Builds of small robot arms and walking legs need a compact joint motor that drives one link directly from another. Our customers bolt one link to its body and the next to its turning face. They want it to hold a useful payload, yield when a leg lands or a hand pushes it, and know its angle as soon as it is switched on. It turns endlessly in either direction. Power and CAN pass from joint to joint.

The interfaces are fixed by existing links and harnesses:
- Turning face: six M3 screws on a 27 mm circle; three 4 mm dowels on 24 mm, midway between screws.
- Front of body: six M3 on 50 mm; two opposite 3 mm dowels on 50 mm, 15° from a screw.
- Back of body: four M3 on 38 mm.
- Harness: XT30 (2+2) plugs, one in and one out; a three-pin 1.25 mm set-up plug.

We build drives with our own machining, assembly and test. Suppliers offer castings, forgings, pressings, mouldings, sintered parts, gears, heat treatment, coatings, windings and electronics.

| Need | Target or limit |
|---|---|
| Yearly volume | 10,000 |
| Continuous output | 3 N m at 120 rpm (over 37 W) |
| Peak torque | 7 N m |
| Unloaded speed at 24 V | at least 180 rpm |
| Payload held level | 3 kg at 100 mm |
| Tilting moment on turning face | 7 N m |
| Push or pull along axis | 100 N |
| Lost motion at output | at most 0.4° |
| Angle at switch-on | absolute within one turn |
| Unpowered | can be turned from the output |
| Supply | 24 V, working from 15 to 32 V |
| Size | at most 65 mm across, 55 mm long |
| Mass | at most 360 g |
| Surroundings | 0 to 40 °C; IP23 with plugs in |

---

**Torque in a 65 mm circle**

1. **Loads.** The payload needs 3 × 9.81 × 0.1 = 2.94 N m, so the 3 N m rating leaves 0.06 N m for the link itself. Peak torque and tilting moment are both 7 N m, and I size the gears and bearings for these.

2. **Outer-rotor motor.** The magnets run round a 43 mm stator, so the force acts at a radius of about 21.5 mm. An inner rotor with the same 9.5 mm depth of stator iron, in a 65 mm body with the same walls, has its gap at only 19.3 mm. At equal length and equal magnetic and electric loading it gives (19.3/21.5)² = 0.8 of the torque, in a larger body.

3. **One 10:1 planetary stage.** A 6:1 stage would need 10/6 of the current and 2.8 times the copper heat. Two stages at 36:1 would make the rotor's inertia feel 13 times larger at the output, which spoils yielding. Sun 12, planets 48 and ring 108 teeth give 1 + 108/12 = 10.

4. **Gears ahead of the motor.** Gears inside the stator would save length. But the 48 mm ring gear, plus stator, rotor and wall around it, comes to about 81 mm across. I stack them instead: 46 mm long and 57 mm across.

**Winding and heat**

5. **Motor.** It has 24 wound teeth and 28 magnets, with a 0.3 mm air gap. I estimate 0.94 N m per ampere at the flange before gear losses, still to be tested. With those losses I estimate about 3.4 A at rated torque and 8.1 A at peak. Unloaded speed is 24 V / (√3 × 0.094/1.5) = 221 rad/s at the rotor, or 211 rpm at the output.

6. **Heat.** Each phase has 152 turns of about 28 mm in 0.45 mm wire, about 0.46 ohm cold. Rated copper loss is 1.5 × 3.4² × 0.46 = 8 W cold, and about 10 W with the winding at 100 °C. The MOSFETs press through a silicone pad onto a pedestal in the rear cover. The stator heats the stator plate first, so a second thermistor sits on the board, beside a screw into that plate. The winding's own thermistor runs far ahead of the body at peak torque and could not guard a hand. At 55 °C the driver warns the robot over CAN. At 60 °C it cuts the drive current and shorts the phases, as bare metal burns skin within about a second from some 65 °C. With 53 W drawn and 38 W delivered, 15 W heats the joint's 200 J/K, so the 5 K between take about a minute, time to lower the load. How far the body still warms after the cut is to be tested.

**Teeth and bearings**

7. **Gears.** Module 0.4 teeth, 6 mm wide on the planets, carry 0.7 N m / 3 / 2.4 mm = 97 N at each sun mesh, about 180 MPa at the tooth roots, where case-hardened steel endures over 400. Sun and planets are case-hardened 16MnCr5. The sun's +0.3 profile shift avoids undercut at 12 teeth. The ring is 42CrMo4 at 30 HRC, broached and not quenched afterwards, so its 2.0 mm rim stays round. Two key pins take its 6.3 N m at 130 N each.

8. **Two thin output bearings.** A usual 35 mm crossed-roller bearing is 60 mm across and would swallow the 50 mm screw circle. I use a 6707 at the flange and a 6706 round the carrier plate, 12.5 mm apart. Tilting gives 7/0.0125 = 560 N on each, against a static rating of about 950 N for the smaller. The 6707 also takes thrust both ways, between a shoulder and a retaining ring.

9. **A bearing inside a bearing.** The rotor's front bearing sits in the carrier plate, in the plane of the 6706, and adds no length. Its rear bearing is in the stator's boss, 10.5 mm away. A wave washer preloads both with 10 N. Outer rings are bonded: a 44 mm aluminium seat grows about 0.03 mm more than steel over 60 °C.

**Knowing the angle at switch-on**

10. **Two encoders at the back.** A rod from the output through the sun would leave about 1 mm under the tooth roots with a 2 mm hole. Instead, one magnet turns with the rotor and an 18:20 gear pair turns a second. Successive rotor turns differ by 36° at the second magnet, and the pattern repeats after ten turns, which is one output turn. Both chips share one board. The price is that gear backlash is not measured.

**A body that opens from both ends**

11. **Four housing pieces in 6061-T6.** The barrel takes the gears from the front and the motor from behind. Castings would still need every seat turned, and the barrel's wall is thinned to 1.2 mm between its screws. Turning related seats in one chucking keeps them coaxial. Two dowels, not quite opposite, make cover, plate and barrel fit one way only.

12. **Wires.** Three phase ends and two thermistor leads end at a moulded plug. The board slides onto its five pins, so no loose cable crosses the seam. None runs to the flange, which turns endlessly. Two XT30 sockets face opposite sides and are wired in parallel.

**Making**

- Housing pieces: turned, milled, black anodised.
- Output flange and carrier plate: 7075-T6, turned and milled.
- Rotor disc: 7075-T6, turned, milled, bore broached. Yoke: S355, turned and blackened.
- Planets and sun shaft: turned, hobbed, hardened, ground on their seats. Ring gear: turned, milled, broached.
- Laminations: M270-35A, progressive die, phosphated; 270,000 a year justify the tool.
- Encoder pinion: brass, hobbed. Encoder wheel: acetal, moulded round its magnet.
- Motor plug: PBT-GF30 V0, moulded round its pins.
- Driver board: four layers, lacquered.
- Bought: bearings, magnets, wire, pins, screws, washers, sockets, chips, grease.

**Assembly**

1. Bond, coat and wind the stator; solder on the plug.
2. Build and balance the rotor, then fit its rear bearing.
3. Fit stator, rotor, encoder wheel, pinion and wave washer to the stator plate.
4. Build the carrier with output bearing, front ring, planets and carrier plate.
5. Put grease, ring gear and key pins in the barrel; add the carrier and six front screws.
6. Insert the motor from behind, meshing the sun; fit six screws.
7. Slide on the board, close the cover, plug the side hole, calibrate the encoders.

For service, four screws release the cover, four more the board and six the motor, which comes out complete with its sun.

**Check against the brief**

| Target | Verdict |
|---|---|
| 10,000 a year | Not shown yet: the processes suit it, but machine and assembly hours are still to be worked out |
| 3 N m at 120 rpm | Missed at 40 °C by the joint alone, with links to be tested: about 10 W of copper loss when hot. Alone in still air the body would run some 75 K above the room, so the driver warns the robot over CAN at 55 °C and cuts the drive current at 60 °C. Below the warning the body may rise only 15 K, and sheds at most 15/75 of its 15 W, or 3 W. For a lasting 3 N m the links must draw off the other 12 W; whether they can is still to be asked of the buyer |
| 7 N m peak | To be tested, for seconds only, once stronger plug pins are in |
| 180 rpm unloaded | Met by calculation, 211 rpm |
| 3 kg at 100 mm | Likewise missed alone and to be tested on its links: it takes 2.94 of the rated 3 N m, which leaves almost nothing for the link's own weight, a figure the buyer must give, and in long holding one phase can carry most of the heat. Holding makes about 9 W in the hot winding, of which the body sheds at most 3 W at 40 °C before the warning: the links must draw off the other 6 W, or the heat limit ends the hold and the payload sinks |
| 7 N m tilting | To be tested: 560 N is within each bearing's rating, but it must also cross the carrier plate's joint, held by three M2 screws and the planet pins |
| 100 N axial | Met: about 2 MPa on the retaining ring's groove and 10 MPa in the 0.6 mm wall behind it; 7075-T6 yields near 500 MPa |
| Lost motion 0.4° | Open: 0.26° at the drawn sizes, teeth 0.16°, needle clearance 0.10°. Tooth tolerances and bearing clearance may add 0.14° at most, and must be worked out |
| Absolute angle | Met, after calibration: play in teeth and axle turns the second magnet by at most 7°; a miscount takes 18°, half a step |
| Turned unpowered | To be tested, as is yielding to a push or a landing: at the flange the rotor adds about 0.002 kg m² to the payload's 0.03 |
| 15 to 32 V | Missed at 15 V, the rest to be tested: the suppressor clamps at 53 V, below the 60 V MOSFETs; at 15 V the unloaded speed is only 132 rpm, and 3 N m at 120 rpm is not reached. Is it needed there? Fewer turns than the 152 per phase that the model still has would give it, but take the peak current further above the plug pins' 8 A |
| Size | Met, 57.4 × 46 mm of 65 × 55 mm, measured over the head of the side plug |
| Mass | Met, between 300 and 330 g of 360 g by calculation |
| IP23 | To be tested |
| Link and harness interfaces | Met as drawn: M3 screws six on 27 mm, six on 50 mm, four on 38 mm; dowel holes three of 4 mm on 24 mm, two of 3 mm on 50 mm; two XT30 (2+2) sockets, one three-pin 1.25 mm |

**Weak spots**

- There is no brake: an unpowered joint sinks under load. When power fails or a fault trips it, the driver must short the three phases through its lower MOSFETs, with charge stored to hold them on until the load is down: 3 kg at 100 mm then sinks at about 0.3 m/s. Until then the joint is stiffer to turn by hand. A bridge that has itself failed can still let the load drop, so it must be propped before anyone reaches under it. Whether pins and gears stand a short at full speed, which can draw well over 8.1 A, is to be tested.
- The flange has a 0.3 mm running gap and no lip seal: if spray passes the 6707's own seals, one must be added.
- At a peak-torque stall one plug pin can carry 8.1 A against its 8 A rating: pins and sockets of a higher rating must go in before release.
- The flange has only 0.6 mm of metal between retaining-ring groove and pockets.
- The current that the board can pass on to the next joint is to be tested.

Slow sinking after a power failure or a fault is still missed: the model that follows does not yet have the stored charge for shorting the phases. How the lower MOSFETs are held on without the supply, and how much charge that takes, has to be worked out. People will work beside this joint, so this holds up its release.

design.py (build123d, millimetres) builds the pieces and their assembly, and ends with product, the parts list, where each made piece names the folder of its shop programs. Its other words: bodies: what moves as one, the first standing still; joins: how the copies of a body hold; joints: a tree, each at 0 in the pose drawn; flexible: thin and springy; couples: gears, screws, belts and cables; cables: drawn only; order: each copy with the way it comes from, and how far; show: about six seconds of the product at work; stands: false if it is held, hung or bolted down; mounted: what a wall, door or bench holds; planet: wheels on a carrier; part_of: the larger machine; in_place: wound, tied or threaded where it sits; yearly: how many are made in a year; spec: the ratings, loads, sizes and flows of such a product; drives: what moves each axis; tools: tool points with their payload. Part 1 of 2:

FILE: design.py
"""Robot joint actuator, 24 V: outer-rotor motor, 10:1 planetary stage, two encoders and driver in one housing."""

from math import acos, cos, degrees, dist, pi, radians, sin, tan

from build123d import *


# ---- Housing
BODY_D = 57
COVER_H = 6.6
PLATE_H = 4.8
BARREL_H = 28.8
FRONT_H = 4.8
FLANGE_PROUD = 1
EDGE = 0.3  # outer edges and lead-ins
BREAK = 0.2
SEAM = 0.1
PILOT_PLAY, FRONT_PLAY, SLIP_PLAY = 0.03, 0.05, 0.02
BOND_PLAY = 0.02  # H7 seats of outer rings and ring gear; retaining compound holds them when the aluminium warms
JOURNAL_PRESS = 0.005  # k5 seats of inner rings
RIM_PRESS, HUB_PRESS = 0.08, 0.03  # yoke, rotor hub
GLUE_GAP = 0.05
RUN_GAP = 0.4  # between turning and standing faces
Z_PLATE = COVER_H
Z_BARREL = Z_PLATE + PLATE_H
Z_FRONT = Z_BARREL + BARREL_H
Z_FACE = Z_FRONT + FRONT_H
Z_OUT = Z_FACE + FLANGE_PROUD

# ---- Screws and pins; threads are ISO metric coarse
PITCH = {1.6: 0.35, 2: 0.4, 2.5: 0.45, 3: 0.5}
CLEAR = {2: 2.2, 2.5: 2.7}
SINK = {2.5: 5.8}  # for ISO 10642 heads
SUNK = 0.1  # heads below the face
CASE_M, CASE_PCD, CASE_SCREWS = 2, 53, 6
CASE_THREAD = 5
WAFER_HEAD_D, WAFER_HEAD_H, WAFER_L = 4, 0.5, 5
KNURL_FLUTES, KNURL_W = 28, 0.14  # on the heads of the cap screws
PLUG_M, PLUG_HEAD_D, PLUG_HEAD_H, PLUG_L, Z_PLUG = 1.6, 3, 0.4, 3, 17.5
DOWEL_D, DOWEL_L, DOWEL_SLIP, DOWEL_PROUD = 2, 12, 2.1, 3  # ISO 2338
DOWEL_PCD = 52  # in the middle of the cover's wall
DOWEL_ANGLES = (0, 190)  # not opposite, so that cover and barrel fit one way only
KEY_D, KEY_L, KEY_NOTCH = 2, 8, 2.5  # ISO 2338 pins as round keys

# ---- Front ring
MOUNT_M, MOUNT_PCD, MOUNT_HOLES, MOUNT_ANGLE = 3, 50, 6, 30
LOCATE_D, LOCATE_ANGLE = 3, 15
NOTCH_W, NOTCH_DEPTH = 4.2, 3
LIP_BORE = 35.6
LIP_T, LIP_RELIEF_D, LIP_RELIEF = 1.5, 41.6, 0.8
SCALLOP_D = 4  # clears a spigot where a hole comes through

# ---- Ball bearings: bore, outside, width, inner ring's outside, outer ring's inside
OUT_BORE, OUT_OD, OUT_W, OUT_INNER, OUT_OUTER = 35, 44, 5, 37.8, 41.2  # 6707
BACK_BORE, BACK_OD, BACK_W, BACK_INNER, BACK_OUTER = 30, 37, 4, 32.2, 35  # 6706
NOSE_BORE, NOSE_OD, NOSE_W, NOSE_INNER, NOSE_OUTER = 10, 15, 4, 11.2, 13.6  # F6700, the rotor's pilot in the carrier
ROT_BORE, ROT_OD, ROT_W, ROT_INNER, ROT_OUTER = 5, 11, 4, 7.1, 9.6  # MF115
NOSE_RIM_D, ROT_RIM_D, RIM_T, RIM_PLAY = 16.5, 12.6, 0.8, 0.2  # flanges of the outer rings
SHIELD_GAP, SHIELD_SUNK = 0.2, 0.3
SNAP_BORE, SNAP_OD, SNAP_T, SNAP_GAP, SNAP_GROOVE_W = 34, 37.6, 0.6, 1.5, 0.65  # takes the push on the flange
STOP_BORE, STOP_OD, STOP_T = 42, 45, 0.5  # shim between the 6707 and the ring gear, picked by depth gauge so that the front ring nips both
WAVE_BORE, WAVE_OD, WAVE_T, WAVE_H, WAVE_FREE, WAVES = 10.2, 12.8, 0.15, 0.6, 1, 3  # preloads both rotor bearings with 10 N
Z_SNAP = Z_FACE - LIP_T
Z_OUT_BEARING = Z_SNAP - OUT_W

# ---- Planetary stage
MODULE, PRESSURE_ANGLE, SHIFT = 0.4, 20, 0.3
BACKLASH, RING_BACKLASH = 0.015, 0.02  # off each tooth: 0.16 degrees at the flange
SUN_TEETH, PLANET_TEETH, RING_TEETH, PLANETS = 12, 48, 108, 3
RATIO = 1 + RING_TEETH / SUN_TEETH
ORBIT = MODULE * (SUN_TEETH + PLANET_TEETH) / 2
SUN_OD = MODULE * (SUN_TEETH + 2 + 2 * SHIFT)
PLANET_OD = MODULE * (PLANET_TEETH + 2 - 2 * SHIFT)
RING_BORE = MODULE * (RING_TEETH - 2 - 2 * SHIFT)
PLANET_W, PLANET_HUB_D = 6, 9.4
PLANET_HOLES, PLANET_HOLE_D, PLANET_HOLE_PCD = 10, 2.7, 13.1
PIN_D, PIN_L, PIN_END, PIN_PRESS, PIN_GRIP = 4, 13.8, 0.5, 0.02, 3  # DIN 5402-3 roller, shut in between two blind holes
CAGE_OD, CAGE_L, CAGE_PRESS, NEEDLE_PLAY = 8, 8, 0.01, 0.02  # drawn cup HK0408, its own raceway, in an N6 bore
WASHER_OD, SHIM_T, SHIM_PLAY, END_PLAY = 9, 0.2, 0.1, 0.1
RING_OD, RING_W, RING_KEY_PCD, RING_KEY_ANGLE, RING_PLAY, RING_LEAD = 48, 6.4, 48.4, 45, 0.1, 0.5

# ---- Output flange and carrier
OUTPUT_ANGLE = -4.5
LINK_M, LINK_PCD, LINK_HOLES = 3, 27, 6
LINK_THREAD = 5
LINK_DOWEL_D = 4.02  # F7, for dowels of 4 m6
LINK_DOWEL_DEPTH = 3.1
CENTRE_D = 9.5
POCKET_IN, POCKET_OUT, POCKET_RIB, POCKET_BOSS_D, POCKET_FILLET = 6.5, 16.4, 2.5, 5.6, 1.5
POCKET_DEPTH, CENTRE_DEPTH = 7, 6
CARRIER_D, SHOULDER_T, HUB_RECESS_D, HUB_RECESS = 37.4, 0.5, 10, 1
PLANET_ROOM_D, POST_IN, POST_OD = 20.5, 10.2, 31.8
POST_M, POST_PCD, POST_ANGLE, POST_THREAD = 2, 24.4, 60, 5
POST_HEAD_D, POST_HEAD_DEPTH = 4.1, 2.2  # counterbores for ISO 4762 heads
Z_WEB = Z_OUT_BEARING - SHOULDER_T
Z_POST = Z_WEB + HUB_RECESS - CAGE_L - 2 * SHIM_T - END_PLAY
Z_PLANET = Z_POST + SHIM_T + END_PLAY / 2
Z_PIN = Z_WEB + HUB_RECESS + PIN_GRIP - PIN_L
Z_STOP = Z_OUT_BEARING - STOP_T
Z_RING = Z_STOP - RING_W
Z_SPIGOT = Z_STOP + RING_PLAY
Z_BACK_BEARING = Z_POST - BACK_W

# ---- Barrel
MOTOR_BORE, WALL_T, WALL_BOSS_D = 49.6, 1.4, 40
GREASE_BORE, GREASE_ROOM_H, GREASE_IN, GREASE_H = 45.5, 1.3, 38, 1.1  # the store of grease behind the ring gear
UNDERCUT_D, UNDERCUT_W, Z_UNDERCUT = 54.6, 7.4, 18.8
Z_WALL = Z_RING - GREASE_ROOM_H

# ---- Stator
STATOR_OD, STATOR_ID, SLOTS = 43, 24, 24
SHEET_T, SHEETS = 0.35, 27  # stacked and bonded to height: a sheet is left out if the strip runs thick
SLOT_IN, SLOT_OUT, TOOTH_W, SLOT_MOUTH, SLOT_FILLET = 14, 20.7, 2, 1.6, 0.3
STATOR_KEY_R, STATOR_KEY_ANGLE = 11.8, 90
COAT_T, COAT_BORE = 0.15, 27.4  # epoxy between the iron and the wire
END_TURN = 1.7
COIL = (14.3, 0.75, 1.2), (17.5, 1.15, END_TURN), (20.3, 1.5, END_TURN)  # radius, build in the slot, end turn
LINK_RING_R, LINK_RING_W, LINK_RING_H, LINK_RING_DROP = 15.3, 1.6, 0.9, 1.35  # crossovers and star point
NTC_SIZE = (1.5, 3, 0.5)
STACK_H = SHEETS * SHEET_T
STATOR_TURN = 180 / SLOTS  # a slot lies over each pin of the plug

# ---- Motor plug: it stands in the stator plate's floor, and the board slides onto its pins
LEAD_R, PHASE_ANGLES, NTC_ANGLES = 19.5, (-15, 0, 15), (-30, 30)
BLOCK_W, BLOCK_H, BLOCK_SLOT_W = 2.8, 2.5, 3
PRONG_D, PRONG_L, PRONG_COLLAR_D, PRONG_COLLAR_T, PRONG_COLLAR_Z = 1, 6.3, 1.5, 0.4, 1  # moulded in by its collar
JACK_D, JACK_L, JACK_RIM_D, JACK_RIM_T, JACK_HOLE = 1.8, 3.2, 2.3, 0.3, 1.9

# ---- Stator plate
RECESS_W, RECESS_DEPTH = 5.2, 3.3
SPIGOT_H, SPIGOT_BORE, SEAT_D, SEAT_H = 1.2, 47.4, 27, 1.4
FLOOR_D, FLOOR_SUNK, FLOOR_T = 44, 0.7, 1
BAY_D, LUG_W, BAY_FILLET = 46, 4.6, 2.2
WHEEL_ROOM_D, HUB_ROOM_D = 10, 5.6
BOSS_H, BOSS_BORE, BEARING_RISE = 9, 19.6, 3.2
BOSS_HOLE_D, BOSS_HOLE_PCD, BOSS_HOLE_ANGLES, BOSS_HOLE_DEPTH = 3.8, 17.6, (-120, -90, -60, -30, 0, 30, 60, 120), 8
Z_FLOOR = Z_BARREL - FLOOR_SUNK
Z_BAY = Z_FLOOR - FLOOR_T
Z_STACK = Z_BARREL + SEAT_H
Z_BLOCK = Z_STACK - END_TURN - BLOCK_H
Z_BOSS = Z_STACK + BOSS_H
Z_LOW_BEARING = Z_STACK + BEARING_RISE
Z_COLLAR = Z_LOW_BEARING + ROT_W
Z_BOSS_FLOOR = Z_COLLAR - RIM_T

# ---- Rotor
POLES, AIR_GAP, MAGNET_T, MAGNET_W, MAGNET_H, YOKE_T = 28, 0.3, 1.5, 4.2, 9.5, 1.2
YOKE_ID = STATOR_OD + 2 * (AIR_GAP + MAGNET_T)
YOKE_OD = YOKE_ID + 2 * YOKE_T
YOKE_H, DISC_D, DISC_T, DISC_RIM_H = 12.9, 47.2, 1.2, 2.5
COMB_BORE, COMB_PLAY, FINGER_H = 43.8, 0.2, 1.2  # the comb spaces the magnets and stops their ends
CENTRE_WEB_D, CENTRE_WEB_T = 26, 2
HUB_OD, HUB_H, HUB_BORE, HUB_FLATS, HUB_PILOT, HUB_LEAD = 10, 4.9, 7, 6, 5.7, 0.8  # two flats drive the sun
NOSE_PLAY = 0.01  # g6: the pilot bearing slides under its spring
SPOKES, SPOKE_W, WINDOW_IN, WINDOW_OUT, WINDOW_FILLET = 6, 5, 13.5, 21.5, 2.2
Z_ROTOR_TOP = Z_BACK_BEARING - WAVE_H
Z_DISC = Z_STACK + MAGNET_H - FINGER_H

# ---- Sun shaft
COLLAR_D, NECK_D, SUN_W = 8.2, 3.8, 6.4
TAIL_D, TAIL_L, TAIL_PRESS = 3, 4.3, 0.015
Z_TAIL = Z_LOW_BEARING - EDGE
Z_SHAFT = Z_TAIL - TAIL_L

# ---- Encoder gears: their two angles repeat once in ten rotor turns
PINION_TEETH, WHEEL_TEETH, PINION_BACKLASH, MOULDED_BACKLASH, MOULDED_DEDENDUM = 18, 20, 0.03, 0.07, 1.4
WHEEL_OFFSET = MODULE * (PINION_TEETH + WHEEL_TEETH) / 2
PINION_OD = MODULE * (PINION_TEETH + 2)
PINION_H, PINION_W, PINION_HUB_D = 6.3, 1.6, 5.6
WHEEL_H, WHEEL_HUB_D, WHEEL_BORE, WHEEL_PLAY = 5.5, 4.6, 2.2, 0.1
TARGET_D, TARGET_H, TARGET_LIP, TARGET_WINDOW = 4, 1.5, 0.4, 3  # diametral magnets; the wheel's is moulded in behind a lip
AXLE_D, AXLE_L, AXLE_HOLE = 2, 8, 2.03  # ISO 2338, set flush with the boss's floor in retaining compound
KEEPER_D, KEEPER_T = 9, 0.7  # the wheel's flange lies over the pinion's teeth, which keep it on its axle
ROOT_FILLET, HUB_FILLET = 0.15, 0.3
WHEEL_W = TARGET_LIP + PINION_W + WHEEL_PLAY
Z_PINION = Z_TAIL - PINION_H
Z_WHEEL = Z_PINION - TARGET_LIP
Z_WHEEL_ROOM = Z_WHEEL + WHEEL_W + KEEPER_T + EDGE
Z_HUB_ROOM = Z_WHEEL + WHEEL_H + WHEEL_PLAY

# ---- Driver board
BOARD_D, BOARD_T, BOARD_M, BOARD_PCD, BOARD_ANGLES = 45, 1.2, 2, 40, (61, 119, 241, 299)
FET_SIZE, FET_X, FET_Y = (3.3, 3.3, 0.9), (10.4, 14.6), (-5.6, 0, 5.6)
SENSOR_SIZE = (3, 3, 0.9)
BOARD_NTC_SIZE, BOARD_NTC_R = (1.6, 0.8, 0.8), 16.5  # beside the first board screw, where it feels the stator plate
BOARD_PROUD, LEG_PLAY = 0.2, 0.3  # the sockets clear the stator plate on the thinnest board
SETUP_ANGLE, SETUP_R, SETUP_PITCH, SETUP_LEG_D = 165, 21.2, 1.25, 0.3  # Molex PicoBlade 53048, held by friction
SETUP_SIZE, SETUP_MOUTH, SETUP_FRONT = (5.5, 5.5, 3.5), (3.2, 4.4, 2.6), 4.45
Z_BOARD = Z_PLATE - BOARD_PROUD
Z_BOARD_SEAT = Z_BOARD + BOARD_T

# ---- Power and CAN sockets, XT30 (2+2)
PORT_W, PORT_H, PORT_FRONT, PORT_WALL = 14, 5.2, 26.8, 0.5
PORT_L, PORT_DEPTH = 9.5, 6.5
PORT_SPLIT, PORT_KEY, PORT_KEY_R = -3.2, 1.4, 1.2  # wall between the two mouths, and the rounded bevels that key the plug
PORT_RIB_D = 0.7  # between the power pins
POWER_X, POWER_D, POWER_SET_BACK, POWER_SLIT = (-0.85, 4.15), 1.9, 0.6, 0.2
POWER_LEG_Y, POWER_LEG_D, LEG_PROUD = 11.3, 1.5, 0.5
TAB_X, TAB_Y, TAB_D = (-5.5, 5.5), 8, 1  # soldered fixing legs that take the push of the plug
CAN_X, CAN_D, CAN_SET_BACK = -5, 0.6, 3
CAN_UPPER, CAN_LOWER = (1, 10.5), (-1, 12.5)  # height above the middle, leg behind the mouth
PORT_ANGLES = (0, 180)

# ---- Rear cover
WINDOW_W, SILL = 14.4, 0.8
SILL_IN = 15.6
CAVITY_D, COVER_FLOOR, CAVITY_FILLET, RIB_W, RIB_H, RIB_ANGLE, RIBS = 47, 1.2, 1.6, 5.5, 5.9, 45, 4
REAR_M, REAR_PCD, REAR_THREAD = 3, 38, 4
COVER_M, COVER_PCD = 2.5, 50
PAD_SIZE, PAD_FILLET, PAD_SQUEEZE = (8, 14.6, 1), 1, 0.2
SETUP_PLAY, SETUP_BAY_W = 0.2, 9  # the socket fills its window; fingers reach the plug in the bay before it
PAD_X = sum(FET_X) / 2
Z_PAD = Z_BOARD - FET_SIZE[2] - PAD_SIZE[2] + PAD_SQUEEZE

UP = (Align.CENTER, Align.CENTER, Align.MIN)
DOWN = (Align.CENTER, Align.CENTER, Align.MAX)
OUTWARD = (Align.MIN, Align.CENTER)


def polar(radius, angle):
    return radius * cos(radians(angle)), radius * sin(radians(angle))


def spaced(count, first=0):
    return [first + k * 360 / count for k in range(count)]


def circle_of(diameter, angles):
    return [polar(diameter / 2, angle) for angle in angles]


def from_below(z=0):
    return Plane((0, 0, z), x_dir=(1, 0, 0), z_dir=(0, 0, -1))


def profile(base, *corners):
    """Points (radius, height above base) of a turned section, from corners (diameter, level, chamfer)."""
    plain = [(corner[0] / 2, corner[1] - base) for corner in corners]
    points = []
    for k, (here, corner) in enumerate(zip(plain, corners)):
        if len(corner) == 2:
            points.append(here)
            continue
        for there in (plain[k - 1], plain[(k + 1) % len(plain)]):
            points.append(tuple(a + (b - a) * corner[2] / dist(here, there) for a, b in zip(here, there)))
    return [(round(r, 4), round(z, 4)) for r, z in points]


def section(points):
    with BuildSketch(Plane.XZ) as sketch:
        with BuildLine():
            Polyline(points, close=True)
        make_face()
    return sketch.sketch


def gear_outline(teeth, shift=0, backlash=BACKLASH, addendum=1, dedendum=1.25):
    """Involute teeth, the first along +x."""
    alpha, pitch_r = radians(PRESSURE_ANGLE), MODULE * teeth / 2
    base_r, tip_r, root_r = pitch_r * cos(alpha), pitch_r + MODULE * (addendum + shift), pitch_r - MODULE * (dedendum - shift)
    thickness = MODULE * (pi / 2 + 2 * shift * tan(alpha)) - backlash

    def half(radius):
        roll = acos(min(base_r / radius, 1))
        return degrees(thickness / 2 / pitch_r + tan(alpha) - alpha - tan(roll) + roll)

    foot_r, step = max(base_r, root_r), 360 / teeth
    radii = [foot_r + (tip_r - foot_r) * (k / 4) ** 1.5 for k in range(5)]
    edges = []
    for at in spaced(teeth):
        for side in (-1, 1):
            edges.append(Edge.make_spline([Vector(polar(r, at + side * half(r))) for r in radii]))
            if foot_r > root_r:
                edges.append(Edge.make_line(*(polar(r, at + side * half(foot_r)) for r in (root_r, foot_r))))
        edges.append(Edge.make_three_point_arc(*(polar(tip_r, at + side * half(tip_r)) for side in (-1, 0, 1))))
        edges.append(Edge.make_three_point_arc(*(polar(root_r, at + a) for a in (half(foot_r), step / 2, step - half(foot_r)))))
    face = Face(Wire.combine(edges)[0])
    return face if face.normal_at().Z > 0 else -face


def chamfer_teeth(diameter, level, way):
    """Breaks the end of the teeth that slides into mesh; way is the side that it faces."""
    corners = (diameter - 2 * EDGE, level), (diameter + 2 * EDGE, level), (diameter + 2 * EDGE, level - way * 2 * EDGE)
    revolve(section(profile(0, *corners)), Axis.Z, mode=Mode.SUBTRACT)


def radial_slots(diameter, angles, width, way=1, length=10):
    """Round-ended slots that run outward (way 1) or inward (way -1) from a circle."""
    with BuildSketch() as sketch:
        for angle in angles:
            with Locations(polar((diameter + way * length) / 2, angle)):
                SlotCenterToCenter(length, width, rotation=angle)
    return sketch.sketch


def arc_slot(radius, angles, width):
    with BuildSketch() as sketch:
        SlotArc(Edge.make_three_point_arc(*circle_of(2 * radius, (angles[0], sum(angles) / 2, angles[1]))), width)
    return sketch.sketch


def drilled_depth(size, thread):
    return thread + 2 * PITCH[size]


def tapped_hole(size, thread):
    CounterSinkHole(size / 2, size / 2 + SEAM, thread, 90)
    Cylinder((size - PITCH[size]) / 2, drilled_depth(size, thread), align=DOWN, mode=Mode.SUBTRACT)


def round_corners(radius):
    """Gives every corner of the sketch a cutter's radius."""
    offset(amount=-radius)
    offset(amount=radius)


# ---------------------------------------------------------------- housing

COVER_PROFILE = profile(0, (0, 0), (BODY_D, 0, EDGE), (BODY_D, COVER_H, SEAM), (0, COVER_H))
RIB_ANGLES = spaced(RIBS, RIB_ANGLE)
DOWELS = circle_of(DOWEL_PCD, DOWEL_ANGLES)
Z_DOWEL = Z_BARREL + DOWEL_PROUD - DOWEL_L
Z_SETUP_SILL = Z_BOARD - SETUP_SIZE[2] - EDGE


def cavity_outline():
    with BuildSketch() as sketch:
        Circle(CAVITY_D / 2)
        add(radial_slots(REAR_PCD, RIB_ANGLES, RIB_W), mode=Mode.SUBTRACT)
        round_corners(CAVITY_FILLET)
    return sketch.sketch


def pad_outline():
    with BuildSketch() as sketch:
        RectangleRounded(*PAD_SIZE[:2], PAD_FILLET)
    return sketch.sketch


def window(inner, width, angle):
    """An opening that runs from a radius out through the cover's wall."""
    length = BODY_D / 2 + 2 * CAVITY_FILLET - inner
    with BuildSketch() as sketch:
        with Locations(polar(inner + length / 2, angle)):
            RectangleRounded(length, width, CAVITY_FILLET, rotation=angle)
    return sketch.sketch


def cover_windows():
    """Each opening with the level of its sill: two for power, one for the set-up socket."""
    return [*[(window(SILL_IN, WINDOW_W, angle - 90), SILL) for angle in PORT_ANGLES],
            (window(SETUP_R, SETUP_SIZE[1] + 2 * SETUP_PLAY, SETUP_ANGLE), Z_SETUP_SILL),
            (window(SETUP_R + SETUP_FRONT, SETUP_BAY_W, SETUP_ANGLE), SILL)]


def make_rear_cover():
    with BuildPart() as part:
        revolve(section(COVER_PROFILE), Axis.Z)
        with Locations((0, 0, RIB_H)):
            Cylinder(BAY_D / 2, COVER_H, align=UP, mode=Mode.SUBTRACT)
        extrude(Pos(Z=COVER_FLOOR) * cavity_outline(), COVER_H, mode=Mode.SUBTRACT)
        extrude(Pos(X=PAD_X) * pad_outline(), Z_PAD)  # takes the heat of the MOSFETs
        for outline, sill in cover_windows():
            extrude(Pos(Z=sill) * outline, COVER_H, mode=Mode.SUBTRACT)
        with Locations((0, 0, COVER_H)), Locations(*DOWELS):
            Hole(DOWEL_SLIP / 2, COVER_H - Z_DOWEL + BREAK)
        with Locations(from_below()):
            with PolarLocations(REAR_PCD / 2, RIBS, RIB_ANGLE):
                tapped_hole(REAR_M, REAR_THREAD)
            with PolarLocations(COVER_PCD / 2, RIBS, RIB_ANGLE):
                CounterSinkHole(CLEAR[COVER_M] / 2, SINK[COVER_M] / 2, counter_sink_angle=90)
    return part.part


PLATE_PROFILE = profile(
    Z_PLATE, (BAY_D, Z_PLATE, BREAK), (BODY_D, Z_PLATE, SEAM), (BODY_D, Z_BARREL, SEAM),
    (MOTOR_BORE - PILOT_PLAY, Z_BARREL), (MOTOR_BORE - PILOT_PLAY, Z_BARREL + SPIGOT_H, EDGE), (SEAT_D, Z_BARREL + SPIGOT_H),
    (SEAT_D, Z_STACK), (STATOR_ID - GLUE_GAP, Z_STACK), (STATOR_ID - GLUE_GAP, Z_BOSS, EDGE), (BOSS_BORE, Z_BOSS, BREAK),
    (BOSS_BORE, Z_BOSS_FLOOR), (ROT_OD + BOND_PLAY, Z_BOSS_FLOOR, EDGE), (ROT_OD + BOND_PLAY, Z_BOARD_SEAT), (BAY_D, Z_BOARD_SEAT))
BOARD_SCREWS = circle_of(BOARD_PCD, BOARD_ANGLES)
PHASE_LEADS, NTC_LEADS = circle_of(2 * LEAD_R, PHASE_ANGLES), circle_of(2 * LEAD_R, NTC_ANGLES)
LEADS = PHASE_LEADS + NTC_LEADS
BOSS_KEY_ANGLE = STATOR_KEY_ANGLE + STATOR_TURN


def bay_outline():
    with BuildSketch() as sketch:
        Circle(BAY_D / 2)
        add(radial_slots(BOARD_PCD, BOARD_ANGLES, LUG_W), mode=Mode.SUBTRACT)
        round_corners(BAY_FILLET)
    return sketch.sketch


def make_stator_plate():
    with BuildPart() as part:
        revolve(section(PLATE_PROFILE), Axis.Z)
        with BuildSketch(Plane.XY.offset(PLATE_H)):  # room for the end turns
            Circle(SPIGOT_BORE / 2)
            Circle(SEAT_D / 2, mode=Mode.SUBTRACT)
            with PolarLocations(COVER_PCD / 2, RIBS, RIB_ANGLE):
                Circle(SCALLOP_D / 2)
        extrude(amount=SPIGOT_H, mode=Mode.SUBTRACT)
        with BuildSketch(Plane.XY.offset(PLATE_H)):
            Circle(FLOOR_D / 2)
            Circle(SEAT_D / 2, mode=Mode.SUBTRACT)
        extrude(amount=-FLOOR_SUNK, mode=Mode.SUBTRACT)
        extrude(Pos(Z=Z_STACK - Z_PLATE) * radial_slots(2 * STATOR_KEY_R, [BOSS_KEY_ANGLE], DOWEL_SLIP), BOSS_H, mode=Mode.SUBTRACT)
        extrude(radial_slots(CASE_PCD, spaced(CASE_SCREWS, MOUNT_ANGLE), RECESS_W), RECESS_DEPTH, mode=Mode.SUBTRACT)
        extrude(bay_outline(), Z_BAY - Z_PLATE, mode=Mode.SUBTRACT)
        extrude(arc_slot(LEAD_R, NTC_ANGLES, BLOCK_SLOT_W), PLATE_H, dir=(0, 0, 1), mode=Mode.SUBTRACT)
        with Locations((-WHEEL_OFFSET, 0)):
            Hole(WHEEL_ROOM_D / 2, Z_WHEEL_ROOM - Z_PLATE)
            Hole(HUB_ROOM_D / 2, Z_HUB_ROOM - Z_PLATE)
            Hole(AXLE_HOLE / 2)
        with Locations(*circle_of(BOSS_HOLE_PCD, BOSS_HOLE_ANGLES)):
            Hole(BOSS_HOLE_D / 2, Z_BAY + BOSS_HOLE_DEPTH - Z_PLATE)
        with PolarLocations(CASE_PCD / 2, CASE_SCREWS, MOUNT_ANGLE):
            Hole(CLEAR[CASE_M] / 2)
        with PolarLocations(COVER_PCD / 2, RIBS, RIB_ANGLE):
            Hole(COVER_M / 2)
        with Locations(*BOARD_SCREWS):
            Hole(BOARD_M / 2)
        with Locations(*DOWELS):
            Hole(DOWEL_D / 2)
    return part.part


BARREL_PROFILE = profile(
    Z_BARREL, (MOTOR_BORE, Z_BARREL, EDGE), (BODY_D, Z_BARREL, SEAM), (BODY_D, Z_FRONT, SEAM), (RING_OD, Z_FRONT, EDGE),
    (RING_OD, Z_RING), (GREASE_BORE, Z_RING), (GREASE_BORE, Z_WALL), (BACK_OD + BOND_PLAY, Z_WALL, EDGE),
    (BACK_OD + BOND_PLAY, Z_BACK_BEARING), (MOTOR_BORE, Z_BACK_BEARING))
RING_KEYS = spaced(2, RING_KEY_ANGLE)


def make_barrel():
    with BuildPart() as part:
        revolve(section(BARREL_PROFILE), Axis.Z)
        with BuildSketch():  # lightens the wall round the bearing's seat
            Circle(MOTOR_BORE / 2)
            Circle(WALL_BOSS_D / 2, mode=Mode.SUBTRACT)
        extrude(amount=Z_WALL - WALL_T - Z_BARREL, mode=Mode.SUBTRACT)
        with Locations((0, 0, Z_UNDERCUT - Z_BARREL)):  # lightens the wall between the screws
            Cylinder(UNDERCUT_D / 2, UNDERCUT_W, align=UP, mode=Mode.SUBTRACT)
        extrude(Pos(Z=Z_RING - Z_BARREL) * radial_slots(RING_KEY_PCD, RING_KEYS, KEY_D, -1), BARREL_H, mode=Mode.SUBTRACT)
        with Locations((0, 0, BARREL_H)), PolarLocations(CASE_PCD / 2, CASE_SCREWS):
            tapped_hole(CASE_M, CASE_THREAD)
        with Locations(from_below()), PolarLocations(CASE_PCD / 2, CASE_SCREWS, MOUNT_ANGLE):
            tapped_hole(CASE_M, CASE_THREAD)
        # The spigot centres the barrel; the dowels only clock it, in grooves that are open to the bore
        extrude(radial_slots(DOWEL_PCD, DOWEL_ANGLES, DOWEL_SLIP, -1), DOWEL_PROUD + BREAK, mode=Mode.SUBTRACT)
        with Locations(Plane((-BODY_D / 2, 0, Z_PLUG - Z_BARREL), z_dir=(-1, 0, 0))):
            Hole(PLUG_M / 2, BODY_D - MOTOR_BORE)
    return part.part


FRONT_PROFILE = profile(
    Z_SPIGOT, (STOP_OD + GLUE_GAP, Z_SPIGOT), (RING_OD - FRONT_PLAY, Z_SPIGOT, EDGE), (RING_OD - FRONT_PLAY, Z_FRONT), (BODY_D, Z_FRONT, SEAM),
    (BODY_D, Z_FACE, EDGE), (LIP_BORE, Z_FACE, BREAK), (LIP_BORE, Z_SNAP + LIP_RELIEF), (LIP_RELIEF_D, Z_SNAP + LIP_RELIEF), (LIP_RELIEF_D, Z_SNAP),
    (OUT_OD + BOND_PLAY, Z_SNAP), (OUT_OD + BOND_PLAY, Z_SPIGOT + STOP_T, EDGE), (STOP_OD + GLUE_GAP, Z_SPIGOT + STOP_T))
MOUNTS = circle_of(MOUNT_PCD, spaced(MOUNT_HOLES, MOUNT_ANGLE))
LOCATORS = circle_of(MOUNT_PCD, spaced(2, LOCATE_ANGLE))


def make_front_ring():
    top, spigot = Z_FACE - Z_SPIGOT, Z_FRONT - Z_SPIGOT
    with BuildPart() as part:
        revolve(section(FRONT_PROFILE), Axis.Z)
        extrude(Pos(Z=top) * radial_slots(CASE_PCD, spaced(CASE_SCREWS), NOTCH_W), -NOTCH_DEPTH, mode=Mode.SUBTRACT)
        extrude(radial_slots(RING_KEY_PCD, RING_KEYS, KEY_NOTCH), spigot, mode=Mode.SUBTRACT)
        with Locations(*MOUNTS, *LOCATORS):
            Hole(SCALLOP_D / 2, spigot)
        with PolarLocations(CASE_PCD / 2, CASE_SCREWS):
            Hole(CLEAR[CASE_M] / 2)
        with Locations((0, 0, top)):
            with Locations(*MOUNTS):
                CounterSinkHole(MOUNT_M / 2, MOUNT_M / 2 + SEAM, counter_sink_angle=90)
            with Locations(*LOCATORS):
                Hole(LOCATE_D / 2)
    return part.part


# ---------------------------------------------------------------- planetary stage

FLANGE_PROFILE = profile(
    Z_POST, (0, Z_POST), (POST_OD, Z_POST), (POST_OD, Z_WEB), (CARRIER_D, Z_WEB), (CARRIER_D, Z_OUT_BEARING),
    (OUT_BORE + JOURNAL_PRESS, Z_OUT_BEARING), (OUT_BORE + JOURNAL_PRESS, Z_OUT, BREAK),
    (CENTRE_D, Z_OUT, SEAM), (CENTRE_D, Z_OUT - CENTRE_DEPTH), (0, Z_OUT - CENTRE_DEPTH))
LINK_ANGLES = spaced(LINK_HOLES, 180 / LINK_HOLES)
PINS = circle_of(2 * ORBIT, spaced(PLANETS))
POST_ANGLES = spaced(PLANETS, POST_ANGLE)


def pocket_outline():
    """One pocket of the flange, along +x, between the ribs and bosses of two threads."""
    with BuildSketch() as web:
        Circle(POCKET_OUT)
        Circle(POCKET_IN, mode=Mode.SUBTRACT)
        with PolarLocations(LINK_PCD / 2, LINK_HOLES, LINK_ANGLES[0]):
            Rectangle(POCKET_OUT, POCKET_RIB, mode=Mode.SUBTRACT)
            Circle(POCKET_BOSS_D / 2, mode=Mode.SUBTRACT)
    with BuildSketch() as sketch:
        add(web.faces().sort_by(Axis.X)[0], rotation=180)
        round_corners(POCKET_FILLET)
    return sketch.sketch


def gear_room_outline():
    with BuildSketch() as sketch:
        Circle(POST_IN)
        with Locations(*PINS):
            Circle(PLANET_ROOM_D / 2)
    return sketch.sketch


def make_output_flange():
    top, web = Z_OUT - Z_POST, Z_WEB - Z_POST
    with BuildPart() as part:
        revolve(section(FLANGE_PROFILE), Axis.Z)
        with BuildSketch(Plane.XY.offset(top)):
            pocket = pocket_outline()
            with PolarLocations(0, PLANETS, POST_ANGLE):
                add(pocket)
        extrude(amount=-POCKET_DEPTH, mode=Mode.SUBTRACT)
        extrude(gear_room_outline(), web, mode=Mode.SUBTRACT)  # leaves three posts between the planets
        with Locations((0, 0), *PINS):
            Hole(HUB_RECESS_D / 2, web + HUB_RECESS)
        with Locations(from_below(web + HUB_RECESS)), PolarLocations(ORBIT, PLANETS):
            CounterSinkHole((PIN_D - PIN_PRESS) / 2, PIN_D / 2 + BREAK, PIN_GRIP, 90)
        with BuildSketch(Plane.XY.offset(Z_SNAP - Z_POST)):  # groove for the retaining ring
            Circle(CARRIER_D / 2)
            Circle(SNAP_BORE / 2, mode=Mode.SUBTRACT)
        extrude(amount=SNAP_GROOVE_W, mode=Mode.SUBTRACT)
        with Locations((0, 0, top)):
            with Locations(*PINS):
                CounterSinkHole(LINK_DOWEL_D / 2, LINK_DOWEL_D / 2 + SEAM, LINK_DOWEL_DEPTH, 90)
            with Locations(*circle_of(LINK_PCD, LINK_ANGLES)):
                tapped_hole(LINK_M, LINK_THREAD)
        with Locations(from_below()), PolarLocations(POST_PCD / 2, PLANETS, POST_ANGLE):
            tapped_hole(POST_M, POST_THREAD)
    return part.part


BACK_PROFILE = profile(
    0, (NOSE_RIM_D + RIM_PLAY, 0), (BACK_BORE + JOURNAL_PRESS, 0, EDGE), (BACK_BORE + JOURNAL_PRESS, BACK_W),
    (NOSE_OD + BOND_PLAY, BACK_W), (NOSE_OD + BOND_PLAY, RIM_T, EDGE), (NOSE_RIM_D + RIM_PLAY, RIM_T))
PIN_SOCKET = Z_POST - Z_PIN + END_PLAY


def make_carrier_plate():
    with BuildPart() as part:
        revolve(section(BACK_PROFILE), Axis.Z)
        with Locations((0, 0, BACK_W)), Locations(*PINS):
            CounterSinkHole((PIN_D + SLIP_PLAY) / 2, PIN_D / 2 + BREAK, PIN_SOCKET, 90)
        with Locations(from_below()), PolarLocations(POST_PCD / 2, PLANETS, POST_ANGLE):
            CounterBoreHole(CLEAR[POST_M] / 2, POST_HEAD_D / 2, POST_HEAD_DEPTH)
    return part.part


RING_PROFILE = profile(
    0, (RING_BORE - EDGE, 0, RING_LEAD), (RING_OD - BOND_PLAY, 0, EDGE), (RING_OD - BOND_PLAY, RING_W, EDGE), (RING_BORE - EDGE, RING_W, RING_LEAD))


def ring_teeth_outline():
    return gear_outline(RING_TEETH, -SHIFT, -RING_BACKLASH, addendum=1.25, dedendum=1).rotate(Axis.Z, 180 / RING_TEETH)


def make_ring_gear():
    with BuildPart() as part:
        revolve(section(RING_PROFILE), Axis.Z)
        extrude(radial_slots(RING_KEY_PCD, RING_KEYS, DOWEL_SLIP), RING_W, mode=Mode.SUBTRACT)
        extrude(ring_teeth_outline(), RING_W, mode=Mode.SUBTRACT)
    return part.part


PLANET_HUB = (CAGE_L - PLANET_W) / 2


def make_planet():
    with BuildPart() as part:
        extrude(Pos(Z=PLANET_HUB) * gear_outline(PLANET_TEETH, -SHIFT), PLANET_W)
        chamfer_teeth(PLANET_OD, PLANET_HUB, -1)
        Cylinder(PLANET_HUB_D / 2, CAGE_L, align=UP)
        with Locations(from_below(), Plane.XY.offset(CAGE_L)):
            CounterSinkHole((CAGE_OD - CAGE_PRESS) / 2, CAGE_OD / 2 + BREAK, counter_sink_angle=90)
        with PolarLocations(PLANET_HOLE_PCD / 2, PLANET_HOLES):
            Hole(PLANET_HOLE_D / 2)
    return part.part


# ---------------------------------------------------------------- motor

SHAFT_PROFILE = profile(
    Z_SHAFT, (0, Z_SHAFT), (TAIL_D + TAIL_PRESS, Z_SHAFT, EDGE), (TAIL_D + TAIL_PRESS, Z_TAIL), (ROT_BORE + JOURNAL_PRESS, Z_TAIL, BREAK),
    (ROT_BORE + JOURNAL_PRESS, Z_COLLAR), (COLLAR_D, Z_COLLAR), (COLLAR_D, Z_DISC), (HUB_BORE + HUB_PRESS, Z_DISC),
    (HUB_BORE + HUB_PRESS, Z_DISC + HUB_H - 2 * EDGE), (SUN_OD, Z_DISC + HUB_H), (NECK_D, Z_DISC + HUB_H), (NECK_D, Z_RING), (0, Z_RING))


def make_sun_shaft():
    with BuildPart() as part:
        revolve(section(SHAFT_PROFILE), Axis.Z)
        extrude(Pos(Z=Z_RING - Z_SHAFT) * gear_outline(SUN_TEETH, SHIFT), SUN_W)
        chamfer_teeth(SUN_OD, Z_RING + SUN_W - Z_SHAFT, 1)
        with BuildSketch(Plane.XY.offset(Z_DISC - Z_SHAFT)):  # flats that the rotor drives
            with PolarLocations(HUB_FLATS / 2, 2):
                Rectangle(HUB_BORE, HUB_BORE, align=OUTWARD)
        extrude(amount=HUB_H, mode=Mode.SUBTRACT)
    return part.part


DISC_PROFILE = profile(
    Z_DISC, (HUB_PILOT, Z_DISC, HUB_LEAD), (YOKE_ID - COMB_PLAY, Z_DISC), (YOKE_ID - COMB_PLAY, Z_ROTOR_TOP - DISC_RIM_H),
    (DISC_D + RIM_PRESS, Z_ROTOR_TOP - DISC_RIM_H, BREAK), (DISC_D + RIM_PRESS, Z_ROTOR_TOP), (NOSE_BORE - NOSE_PLAY, Z_ROTOR_TOP),
    (NOSE_BORE - NOSE_PLAY, Z_POST, EDGE), (HUB_PILOT, Z_POST))


def hub_bore_outline():
    with BuildSketch() as sketch:
        Circle(HUB_BORE / 2)
        Rectangle(HUB_FLATS, HUB_OD, mode=Mode.INTERSECT)
    return sketch.sketch


def window_outline():
    """The opening between two spokes, along +x."""
    with BuildSketch() as web:
        Circle(WINDOW_OUT)
        Circle(WINDOW_IN, mode=Mode.SUBTRACT)
        with PolarLocations(0, SPOKES, 180 / SPOKES):
            Rectangle(DISC_D, SPOKE_W, align=OUTWARD, mode=Mode.SUBTRACT)
    with BuildSketch() as sketch:
        add(web.faces().sort_by(Axis.X)[0], rotation=180)
        round_corners(WINDOW_FILLET)
    return sketch.sketch


def make_rotor_disc():
    top = Z_ROTOR_TOP - Z_DISC
    with BuildPart() as part:
        revolve(section(DISC_PROFILE), Axis.Z)
        extrude(hub_bore_outline(), Z_POST - Z_DISC, mode=Mode.SUBTRACT)
        for inside, web in ((HUB_OD, CENTRE_WEB_T), (CENTRE_WEB_D, DISC_T)):  # room for the stator
            with BuildSketch():
                Circle(COMB_BORE / 2)
                Circle(inside / 2, mode=Mode.SUBTRACT)
            extrude(amount=top - web, mode=Mode.SUBTRACT)
        extrude(radial_slots(COMB_BORE - MAGNET_T, spaced(POLES), MAGNET_W + GLUE_GAP, length=MAGNET_W), FINGER_H, mode=Mode.SUBTRACT)
        with BuildSketch():
            opening = window_outline()
            with PolarLocations(0, SPOKES):
                add(opening)
        extrude(amount=top, mode=Mode.SUBTRACT)
    return part.part


YOKE_PROFILE = profile(
    0, (YOKE_ID, 0), (YOKE_OD, 0), (YOKE_OD, YOKE_H, BREAK), (DISC_D, YOKE_H, BREAK), (DISC_D, YOKE_H - DISC_RIM_H), (YOKE_ID, YOKE_H - DISC_RIM_H))


def make_rotor_yoke():
    with BuildPart() as part:
        revolve(section(YOKE_PROFILE), Axis.Z)
    return part.part


def make_rotor_magnet():
    with BuildPart() as part:
        with BuildSketch():
            with Locations((-YOKE_ID / 2, 0)):
                Circle((YOKE_ID - GLUE_GAP) / 2)
                Circle(YOKE_ID / 2 - MAGNET_T, mode=Mode.SUBTRACT)
            Rectangle(MAGNET_W, MAGNET_W, mode=Mode.INTERSECT)
        extrude(amount=MAGNET_H)
    return part.part


def slot_outline():
    """One stator slot with its mouth, along +x."""
    with BuildSketch() as web:
        Circle(SLOT_OUT)
        Circle(SLOT_IN, mode=Mode.SUBTRACT)
        with PolarLocations(0, SLOTS, 180 / SLOTS):
            Rectangle(STATOR_OD, TOOTH_W, align=OUTWARD, mode=Mode.SUBTRACT)
    with BuildSketch() as sketch:
        add(web.faces().sort_by(Axis.X)[0], rotation=180)
        round_corners(SLOT_FILLET)
        with Locations((STATOR_OD / 2, 0)):
            Rectangle(TOOTH_W, SLOT_MOUTH)
    return sketch.sketch


def stator_bore_outline():
    with BuildSketch() as sketch:
        Circle(STATOR_ID / 2)
        add(radial_slots(2 * STATOR_KEY_R, [STATOR_KEY_ANGLE], KEY_D + GLUE_GAP, -1))
    return sketch.sketch


def lamination_outline():
    with BuildSketch() as sketch:
        Circle(STATOR_OD / 2)
        add(stator_bore_outline(), mode=Mode.SUBTRACT)
        slot = slot_outline()
        with PolarLocations(0, SLOTS, 180 / SLOTS):
            add(slot, mode=Mode.SUBTRACT)
    return sketch.sketch


def make_lamination():
    with BuildPart() as part:
        extrude(lamination_outline(), SHEET_T)
    return part.part


def make_slot_insulation():
    """It sleeves each tooth under its coil; bore, seat and pole faces are masked."""
    # The same skin on the floors and lips of the slots is not drawn
    with BuildPart() as part:
        with BuildSketch(Plane.XY.offset(-COAT_T)):
            Circle(SLOT_IN)
            with PolarLocations(0, SLOTS):
                Rectangle(SLOT_OUT - SLOT_FILLET, TOOTH_W + 2 * COAT_T, align=OUTWARD)
            Circle(COAT_BORE / 2, mode=Mode.SUBTRACT)
        extrude(amount=STACK_H + 2 * COAT_T)
        extrude(lamination_outline(), STACK_H, mode=Mode.SUBTRACT)
    return part.part


def make_winding():
    """A coil on each tooth, joined in star by the crossovers behind the stack."""
    with BuildPart() as coil:
        for radius, build, end_turn in COIL:
            with BuildSketch(Plane.YZ.offset(radius)):
                with Locations((0, STACK_H / 2)):
                    RectangleRounded(TOOTH_W + 2 * build, STACK_H + 2 * end_turn, end_turn)
        loft(ruled=True)
        with Locations((0, 0, -COAT_T)):
            Box(STATOR_OD, TOOTH_W + 2 * COAT_T, STACK_H + 2 * COAT_T, align=UP, mode=Mode.SUBTRACT)
    with BuildPart() as part:
        with BuildSketch(Plane.XY.offset(-LINK_RING_DROP)):
            Circle(LINK_RING_R + LINK_RING_W / 2)
            Circle(LINK_RING_R - LINK_RING_W / 2, mode=Mode.SUBTRACT)
        extrude(amount=LINK_RING_H)
        with PolarLocations(0, SLOTS):
            add(coil.part)
    return part.part


def make_motor_plug():
    with BuildPart() as part:
        extrude(arc_slot(LEAD_R, NTC_ANGLES, BLOCK_W), BLOCK_H, dir=(0, 0, 1))
        chamfer(part.faces().sort_by(Axis.Z)[0].edges(), EDGE)
        with Locations(*LEADS):
            add(make_plug_pin(), mode=Mode.SUBTRACT)
    return part.part


def make_plug_pin():
    """The origin is where it leaves the plug; the wire is soldered to its upper end."""
    with BuildPart() as part:
        with Locations((0, 0, BLOCK_H)):
            Cylinder(PRONG_D / 2, PRONG_L, align=DOWN)
        fillet(part.edges().sort_by(Axis.Z)[0], RUN_GAP)
        with Locations((0, 0, PRONG_COLLAR_Z)):
            Cylinder(PRONG_COLLAR_D / 2, PRONG_COLLAR_T, align=UP)
    return part.part


def make_motor_socket():
    """Its spring fingers lie inside"""
    with BuildPart() as part:
        Cylinder(JACK_D / 2, JACK_L, align=DOWN)
        Cylinder(JACK_RIM_D / 2, JACK_RIM_T, align=UP)
        with Locations((0, 0, JACK_RIM_T)):
            CounterSinkHole(PRONG_D / 2, JACK_D / 2, counter_sink_angle=90)
    return part.part


# ---------------------------------------------------------------- encoders and driver

def moulded_teeth(teeth):
    with BuildSketch() as sketch:
        add(gear_outline(teeth, backlash=MOULDED_BACKLASH, dedendum=MOULDED_DEDENDUM))
        fillet(sketch.vertices().sort_by_distance((0, 0, 0))[:2 * teeth], ROOT_FILLET)
    return sketch.sketch


def make_encoder_magnet():
    with BuildPart() as part:
        Cylinder(TARGET_D / 2, TARGET_H, align=UP)
        fillet(part.edges().filter_by(GeomType.CIRCLE), BREAK)
    return part.part


def make_encoder_pinion():
    with BuildPart() as part:
        extrude(gear_outline(PINION_TEETH, backlash=PINION_BACKLASH), PINION_W)
        chamfer_teeth(PINION_OD, PINION_W, 1)
        Cylinder(PINION_HUB_D / 2, PINION_H, align=UP)
        Hole((TARGET_D + GLUE_GAP) / 2, TARGET_H)
        with Locations((0, 0, PINION_H)):
            CounterSinkHole(TAIL_D / 2, TAIL_D / 2 + EDGE, counter_sink_angle=90)
    return part.part


def make_encoder_wheel():
    with BuildPart() as part:
        extrude(moulded_teeth(WHEEL_TEETH), WHEEL_W)
        with Locations((0, 0, WHEEL_W)):
            Cylinder(KEEPER_D / 2, KEEPER_T, align=UP)
        Cylinder(WHEEL_HUB_D / 2, WHEEL_H, align=UP)
        fillet(part.edges(Select.NEW).sort_by(SortBy.LENGTH)[-1], HUB_FILLET)
        Hole(TARGET_WINDOW / 2, TARGET_LIP)
        add(Pos(Z=TARGET_LIP) * make_encoder_magnet(), mode=Mode.SUBTRACT)
        Hole(WHEEL_BORE / 2)
    return part.part


SETUP_LEGS = [tuple(Vector(SETUP_R, k * SETUP_PITCH).rotate(Axis.Z, SETUP_ANGLE))[:2] for k in (-1, 0, 1)]


def at_ports(x, behind):
    """Where a leg of each socket meets the board."""
    return [(way * x, way * (behind - PORT_FRONT)) for way in (1, -1)]


def make_driver_board():
    with BuildPart() as part:
        Cylinder(BOARD_D / 2, BOARD_T, align=UP)
        with Locations(*BOARD_SCREWS):
            Hole(CLEAR[BOARD_M] / 2)
        with Locations(*[at for x in POWER_X for at in at_ports(x, POWER_LEG_Y)]):
            Hole((POWER_LEG_D + LEG_PLAY) / 2)
        with Locations(*at_ports(CAN_X, CAN_UPPER[1]), *at_ports(CAN_X, CAN_LOWER[1])):
            Hole((CAN_D + LEG_PLAY) / 2)
        with Locations(*[at for x in TAB_X for at in at_ports(x, TAB_Y)]):
            Hole((TAB_D + LEG_PLAY) / 2)
        with Locations(*LEADS):
            Hole(JACK_HOLE / 2)
        with Locations(*SETUP_LEGS):
            Hole((SETUP_LEG_D + LEG_PLAY) / 2)
    return part.part


LEG_TOP = PORT_H / 2 + BOARD_T + LEG_PROUD

def make_power_socket():
    """The origin is the middle of its mouth, which faces -y."""
    side, high = PORT_W / 2 - PORT_WALL, PORT_H - 2 * PORT_WALL
    with BuildPart() as part:
        with BuildSketch(Plane.XZ):
            Rectangle(PORT_W, PORT_H)
        extrude(amount=-PORT_L)
        with BuildSketch(Plane.XZ) as mouths:
            with Locations((PORT_SPLIT + BREAK, 0)):
                Rectangle(side - PORT_SPLIT - BREAK, high, align=OUTWARD)
            chamfer(mouths.vertices().group_by(Axis.X)[0], PORT_KEY)
            fillet(mouths.vertices().sort_by(Axis.X)[:4], PORT_KEY_R)
            with Locations((sum(POWER_X) / 2, high / 2)):
                Circle(PORT_RIB_D / 2, mode=Mode.SUBTRACT)
            with Locations((-side, 0)):
                Rectangle(side + PORT_SPLIT - BREAK, high, align=OUTWARD)
        extrude(amount=-PORT_DEPTH, mode=Mode.SUBTRACT)
        with BuildSketch(Plane.XZ):
            with Locations(*[(x, 0) for x in POWER_X]):
                Circle(POWER_D / 2)
            with Locations((CAN_X, CAN_UPPER[0]), (CAN_X, CAN_LOWER[0])):
                Circle(CAN_D / 2)
        extrude(amount=-PORT_L, mode=Mode.SUBTRACT)
        with Locations(*[(x, TAB_Y, PORT_H / 2) for x in TAB_X]):
            Cylinder(TAB_D / 2, LEG_TOP - PORT_H / 2, align=UP)
    return part.part


def make_power_pin():
    with BuildPart() as part:
        with BuildSketch(Plane.XZ.offset(-POWER_SET_BACK)):
            Circle(POWER_D / 2)
        extrude(amount=POWER_SET_BACK - POWER_LEG_Y - POWER_D / 2)
        fillet(part.edges().sort_by(Axis.Y)[0], POWER_D / 3)
        with BuildSketch(Plane.XZ):  # split crosswise to spring
            Rectangle(POWER_SLIT, PORT_H, rotation=45)
            Rectangle(POWER_SLIT, PORT_H, rotation=-45)
        extrude(amount=-PORT_H, mode=Mode.SUBTRACT)
        with Locations((0, POWER_LEG_Y)):
            Cylinder(POWER_LEG_D / 2, LEG_TOP, align=UP)
    return part.part


def can_pin(height, leg):
    with BuildPart() as part:
        with BuildLine():
            FilletPolyline((0, CAN_SET_BACK, height), (0, leg, height), (0, leg, LEG_TOP), radius=CAN_D)
        with BuildSketch(Plane((0, CAN_SET_BACK, height), z_dir=(0, 1, 0))):
            Circle(CAN_D / 2)
        sweep()
    return part.part


def make_can_high_pin():
    return can_pin(*CAN_UPPER)


def make_can_low_pin():
    return can_pin(*CAN_LOWER)


def make_setup_socket():
    """The origin is where its middle leg enters the board; the mouth faces +x."""
    facing = (Align.MAX, Align.CENTER, Align.CENTER)
    with BuildPart() as part:
        with Locations((SETUP_FRONT, 0, -SETUP_SIZE[2] / 2)):
            Box(*SETUP_SIZE, align=facing)
            Box(*SETUP_MOUTH, align=facing, mode=Mode.SUBTRACT)
        with GridLocations(0, SETUP_PITCH, 1, 3):
            Cylinder(SETUP_LEG_D / 2, BOARD_T + LEG_PROUD, align=UP)
            with Locations((SETUP_FRONT - 1, 0, -SETUP_SIZE[2] / 2)):
                Box(SETUP_MOUTH[0], SETUP_LEG_D, CAN_D, align=facing)
    return part.part


def chip(size):
    with BuildPart() as part:
        Box(*size, align=UP)
    return part.part


def make_mosfet():
    return chip(FET_SIZE)


def make_encoder_chip():
    return chip(SENSOR_SIZE)


def make_thermistor():
    return chip(NTC_SIZE)


def make_board_thermistor():
    return chip(BOARD_NTC_SIZE)


def make_thermal_pad():
    with BuildPart() as part:
        extrude(pad_outline(), PAD_SIZE[2])
    return part.part


# ---------------------------------------------------------------- standard parts

def tube(bore, outside, height):
    with BuildPart() as part:
        Cylinder(outside / 2, height, align=UP)
        Hole(bore / 2)
    return part.part


def outer_ring(inner, inside, outside, width, rim_d=None):
    """A bearing's outer ring with its shields; a flange lies at the top."""
    with BuildPart() as part:
        Cylinder(outside / 2, width, align=UP)
        chamfer(part.edges().filter_by(GeomType.CIRCLE), BREAK)
        if rim_d:
            with Locations((0, 0, width)):
                Cylinder(rim_d / 2, RIM_T, align=DOWN)
        Hole((inner + SHIELD_GAP) / 2)
        with Locations((0, 0, 0), (0, 0, width)):
            Hole(inside / 2, SHIELD_SUNK)
    return part.part


def inner_ring(bore, outside, width):
    with BuildPart() as part:
        revolve(section(profile(0, (bore, 0, BREAK), (outside, 0), (outside, width), (bore, width, BREAK))), Axis.Z)
    return part.part


def pin(diameter, length, lead=BREAK):
    with BuildPart() as part:
        Cylinder(diameter / 2, length, align=UP)
        chamfer(part.edges().filter_by(GeomType.CIRCLE), lead)
    return part.part


def screw(size, length, head_d, head_h, key=None, sunk=False, knurled=False):
    """A screw with a hexagon socket of that key, or a cross recess. The origin is where it bears, or the top of a sunk head."""
    tip = [(0, -length), (size, -length, PITCH[size] / 2)]
    if sunk:
        top, corners = 0, [(size, -head_h), (head_d, 0)]
    else:
        top, corners = head_h, [(size, 0), (head_d, 0), (head_d, head_h, BREAK)]
    with BuildPart() as part:
        revolve(section(profile(0, *tip, *corners, (0, top))), Axis.Z)
        with BuildSketch(Plane.XY.offset(top)):
            if key:
                RegularPolygon(key / 2, 6, major_radius=False)
            else:
                Rectangle(0.75 * size, 0.2 * size)
                Rectangle(0.2 * size, 0.75 * size)
        extrude(amount=-size / 2, mode=Mode.SUBTRACT)
        if knurled:
            with BuildSketch():
                with PolarLocations(head_d / 2, KNURL_FLUTES):
                    Rectangle(KNURL_W, KNURL_W, rotation=45)
            extrude(amount=head_h, mode=Mode.SUBTRACT)
    return part.part


def make_retaining_ring():
    with BuildPart() as part:
        with BuildSketch():
            Circle(SNAP_OD / 2)
            Circle(SNAP_BORE / 2, mode=Mode.SUBTRACT)
            Rectangle(SNAP_OD, SNAP_GAP, align=OUTWARD, mode=Mode.SUBTRACT)
        extrude(amount=SNAP_T)
    return part.part


def make_wave_washer():
    """As fitted, pressed down from its free height."""
    rise = (WAVE_H - WAVE_T) / 2
    rims = [Edge.make_spline([Vector(*polar(d / 2, a), rise * (1 + cos(radians(WAVES * a)))) for a in spaced(12 * WAVES)], periodic=True)
            for d in (WAVE_BORE, WAVE_OD)]
    with BuildPart() as part:
        add(Solid.extrude(Face.make_surface_from_curves(*rims), (0, 0, WAVE_T)))
    return part.part


# ---------------------------------------------------------------- assembly

ROTOR_ANGLE = RATIO * OUTPUT_ANGLE
PLANET_SPIN = -RING_TEETH / PLANET_TEETH
PLANET_ANGLE = (1 + PLANET_SPIN) * OUTPUT_ANGLE + 180 / PLANET_TEETH
WHEEL_SPIN = -PINION_TEETH / WHEEL_TEETH
WHEEL_ANGLE = WHEEL_SPIN * ROTOR_ANGLE + 180 / WHEEL_TEETH
PLANET_AXES = circle_of(2 * ORBIT, spaced(PLANETS, OUTPUT_ANGLE))
SENSOR_AXES = [(0, 0), (-WHEEL_OFFSET, 0)]
Z_NTC = Z_STACK - LINK_RING_DROP - NTC_SIZE[2]


def at(z, xy=(0, 0), turn=0):
    return Location((*xy, z), (0, 0, turn))


def upturned(z, xy=(0, 0)):
    return Location((*xy, z), (180, 0, 0))


if __name__ == "__main__":
    lamination, rotor_magnet, planet = make_lamination(), make_rotor_magnet(), make_planet()
    mosfet, encoder_chip, power_socket, power_pin = make_mosfet(), make_encoder_chip(), make_power_socket(), make_power_pin()
    can_high_pin, can_low_pin = make_can_high_pin(), make_can_low_pin()
    planet_pin, key_pin, dowel, target = pin(PIN_D, PIN_L, PIN_END), pin(KEY_D, KEY_L), pin(DOWEL_D, DOWEL_L), make_encoder_magnet()
    needle_cage, thrust_washer = tube(PIN_D + NEEDLE_PLAY, CAGE_OD, CAGE_L), tube(PIN_D + SHIM_PLAY, WASHER_OD, SHIM_T)
    plug_pin, motor_socket = make_plug_pin(), make_motor_socket()
    front_screw = screw(CASE_M, 6, 3.8, 2, key=1.5, knurled=True)  # ISO 4762
    plate_screw = screw(CASE_M, WAFER_L, WAFER_HEAD_D, WAFER_HEAD_H)
    cover_screw = screw(COVER_M, 10, 5.6, 1.55, key=1.5, sunk=True)  # ISO 10642
    carrier_screw = screw(POST_M, 6, 3.8, 2, key=1.5)  # ISO 4762
    board_screw = screw(BOARD_M, 4, 4, 1.6)  # ISO 7045
    ports = [Rot(Z=angle) * Pos(0, -PORT_FRONT, Z_BOARD - PORT_H / 2) for angle in PORT_ANGLES]

    assembly = Compound(children=[
        at(0) * make_rear_cover(),  # Rear cover-1
        at(Z_PLATE) * make_stator_plate(),  # Stator plate-1
        at(Z_BARREL) * make_barrel(),  # Barrel-1
        at(Z_SPIGOT) * make_front_ring(),  # Front ring-1
        *[at(Z_FACE - NOTCH_DEPTH, xy) * front_screw for xy in circle_of(CASE_PCD, spaced(CASE_SCREWS))],  # Front screw
        *[upturned(Z_PLATE + RECESS_DEPTH, xy) * plate_screw for xy in circle_of(CASE_PCD, spaced(CASE_SCREWS, MOUNT_ANGLE))],  # Plate screw
        *[upturned(SUNK, xy) * cover_screw for xy in circle_of(COVER_PCD, RIB_ANGLES)],  # Cover screw
        Location((-BODY_D / 2, 0, Z_PLUG), (0, -90, 0)) * screw(PLUG_M, PLUG_L, PLUG_HEAD_D, PLUG_HEAD_H),  # Side screw-1
        *[at(Z_DOWEL, xy) * dowel for xy in DOWELS],  # Dowel
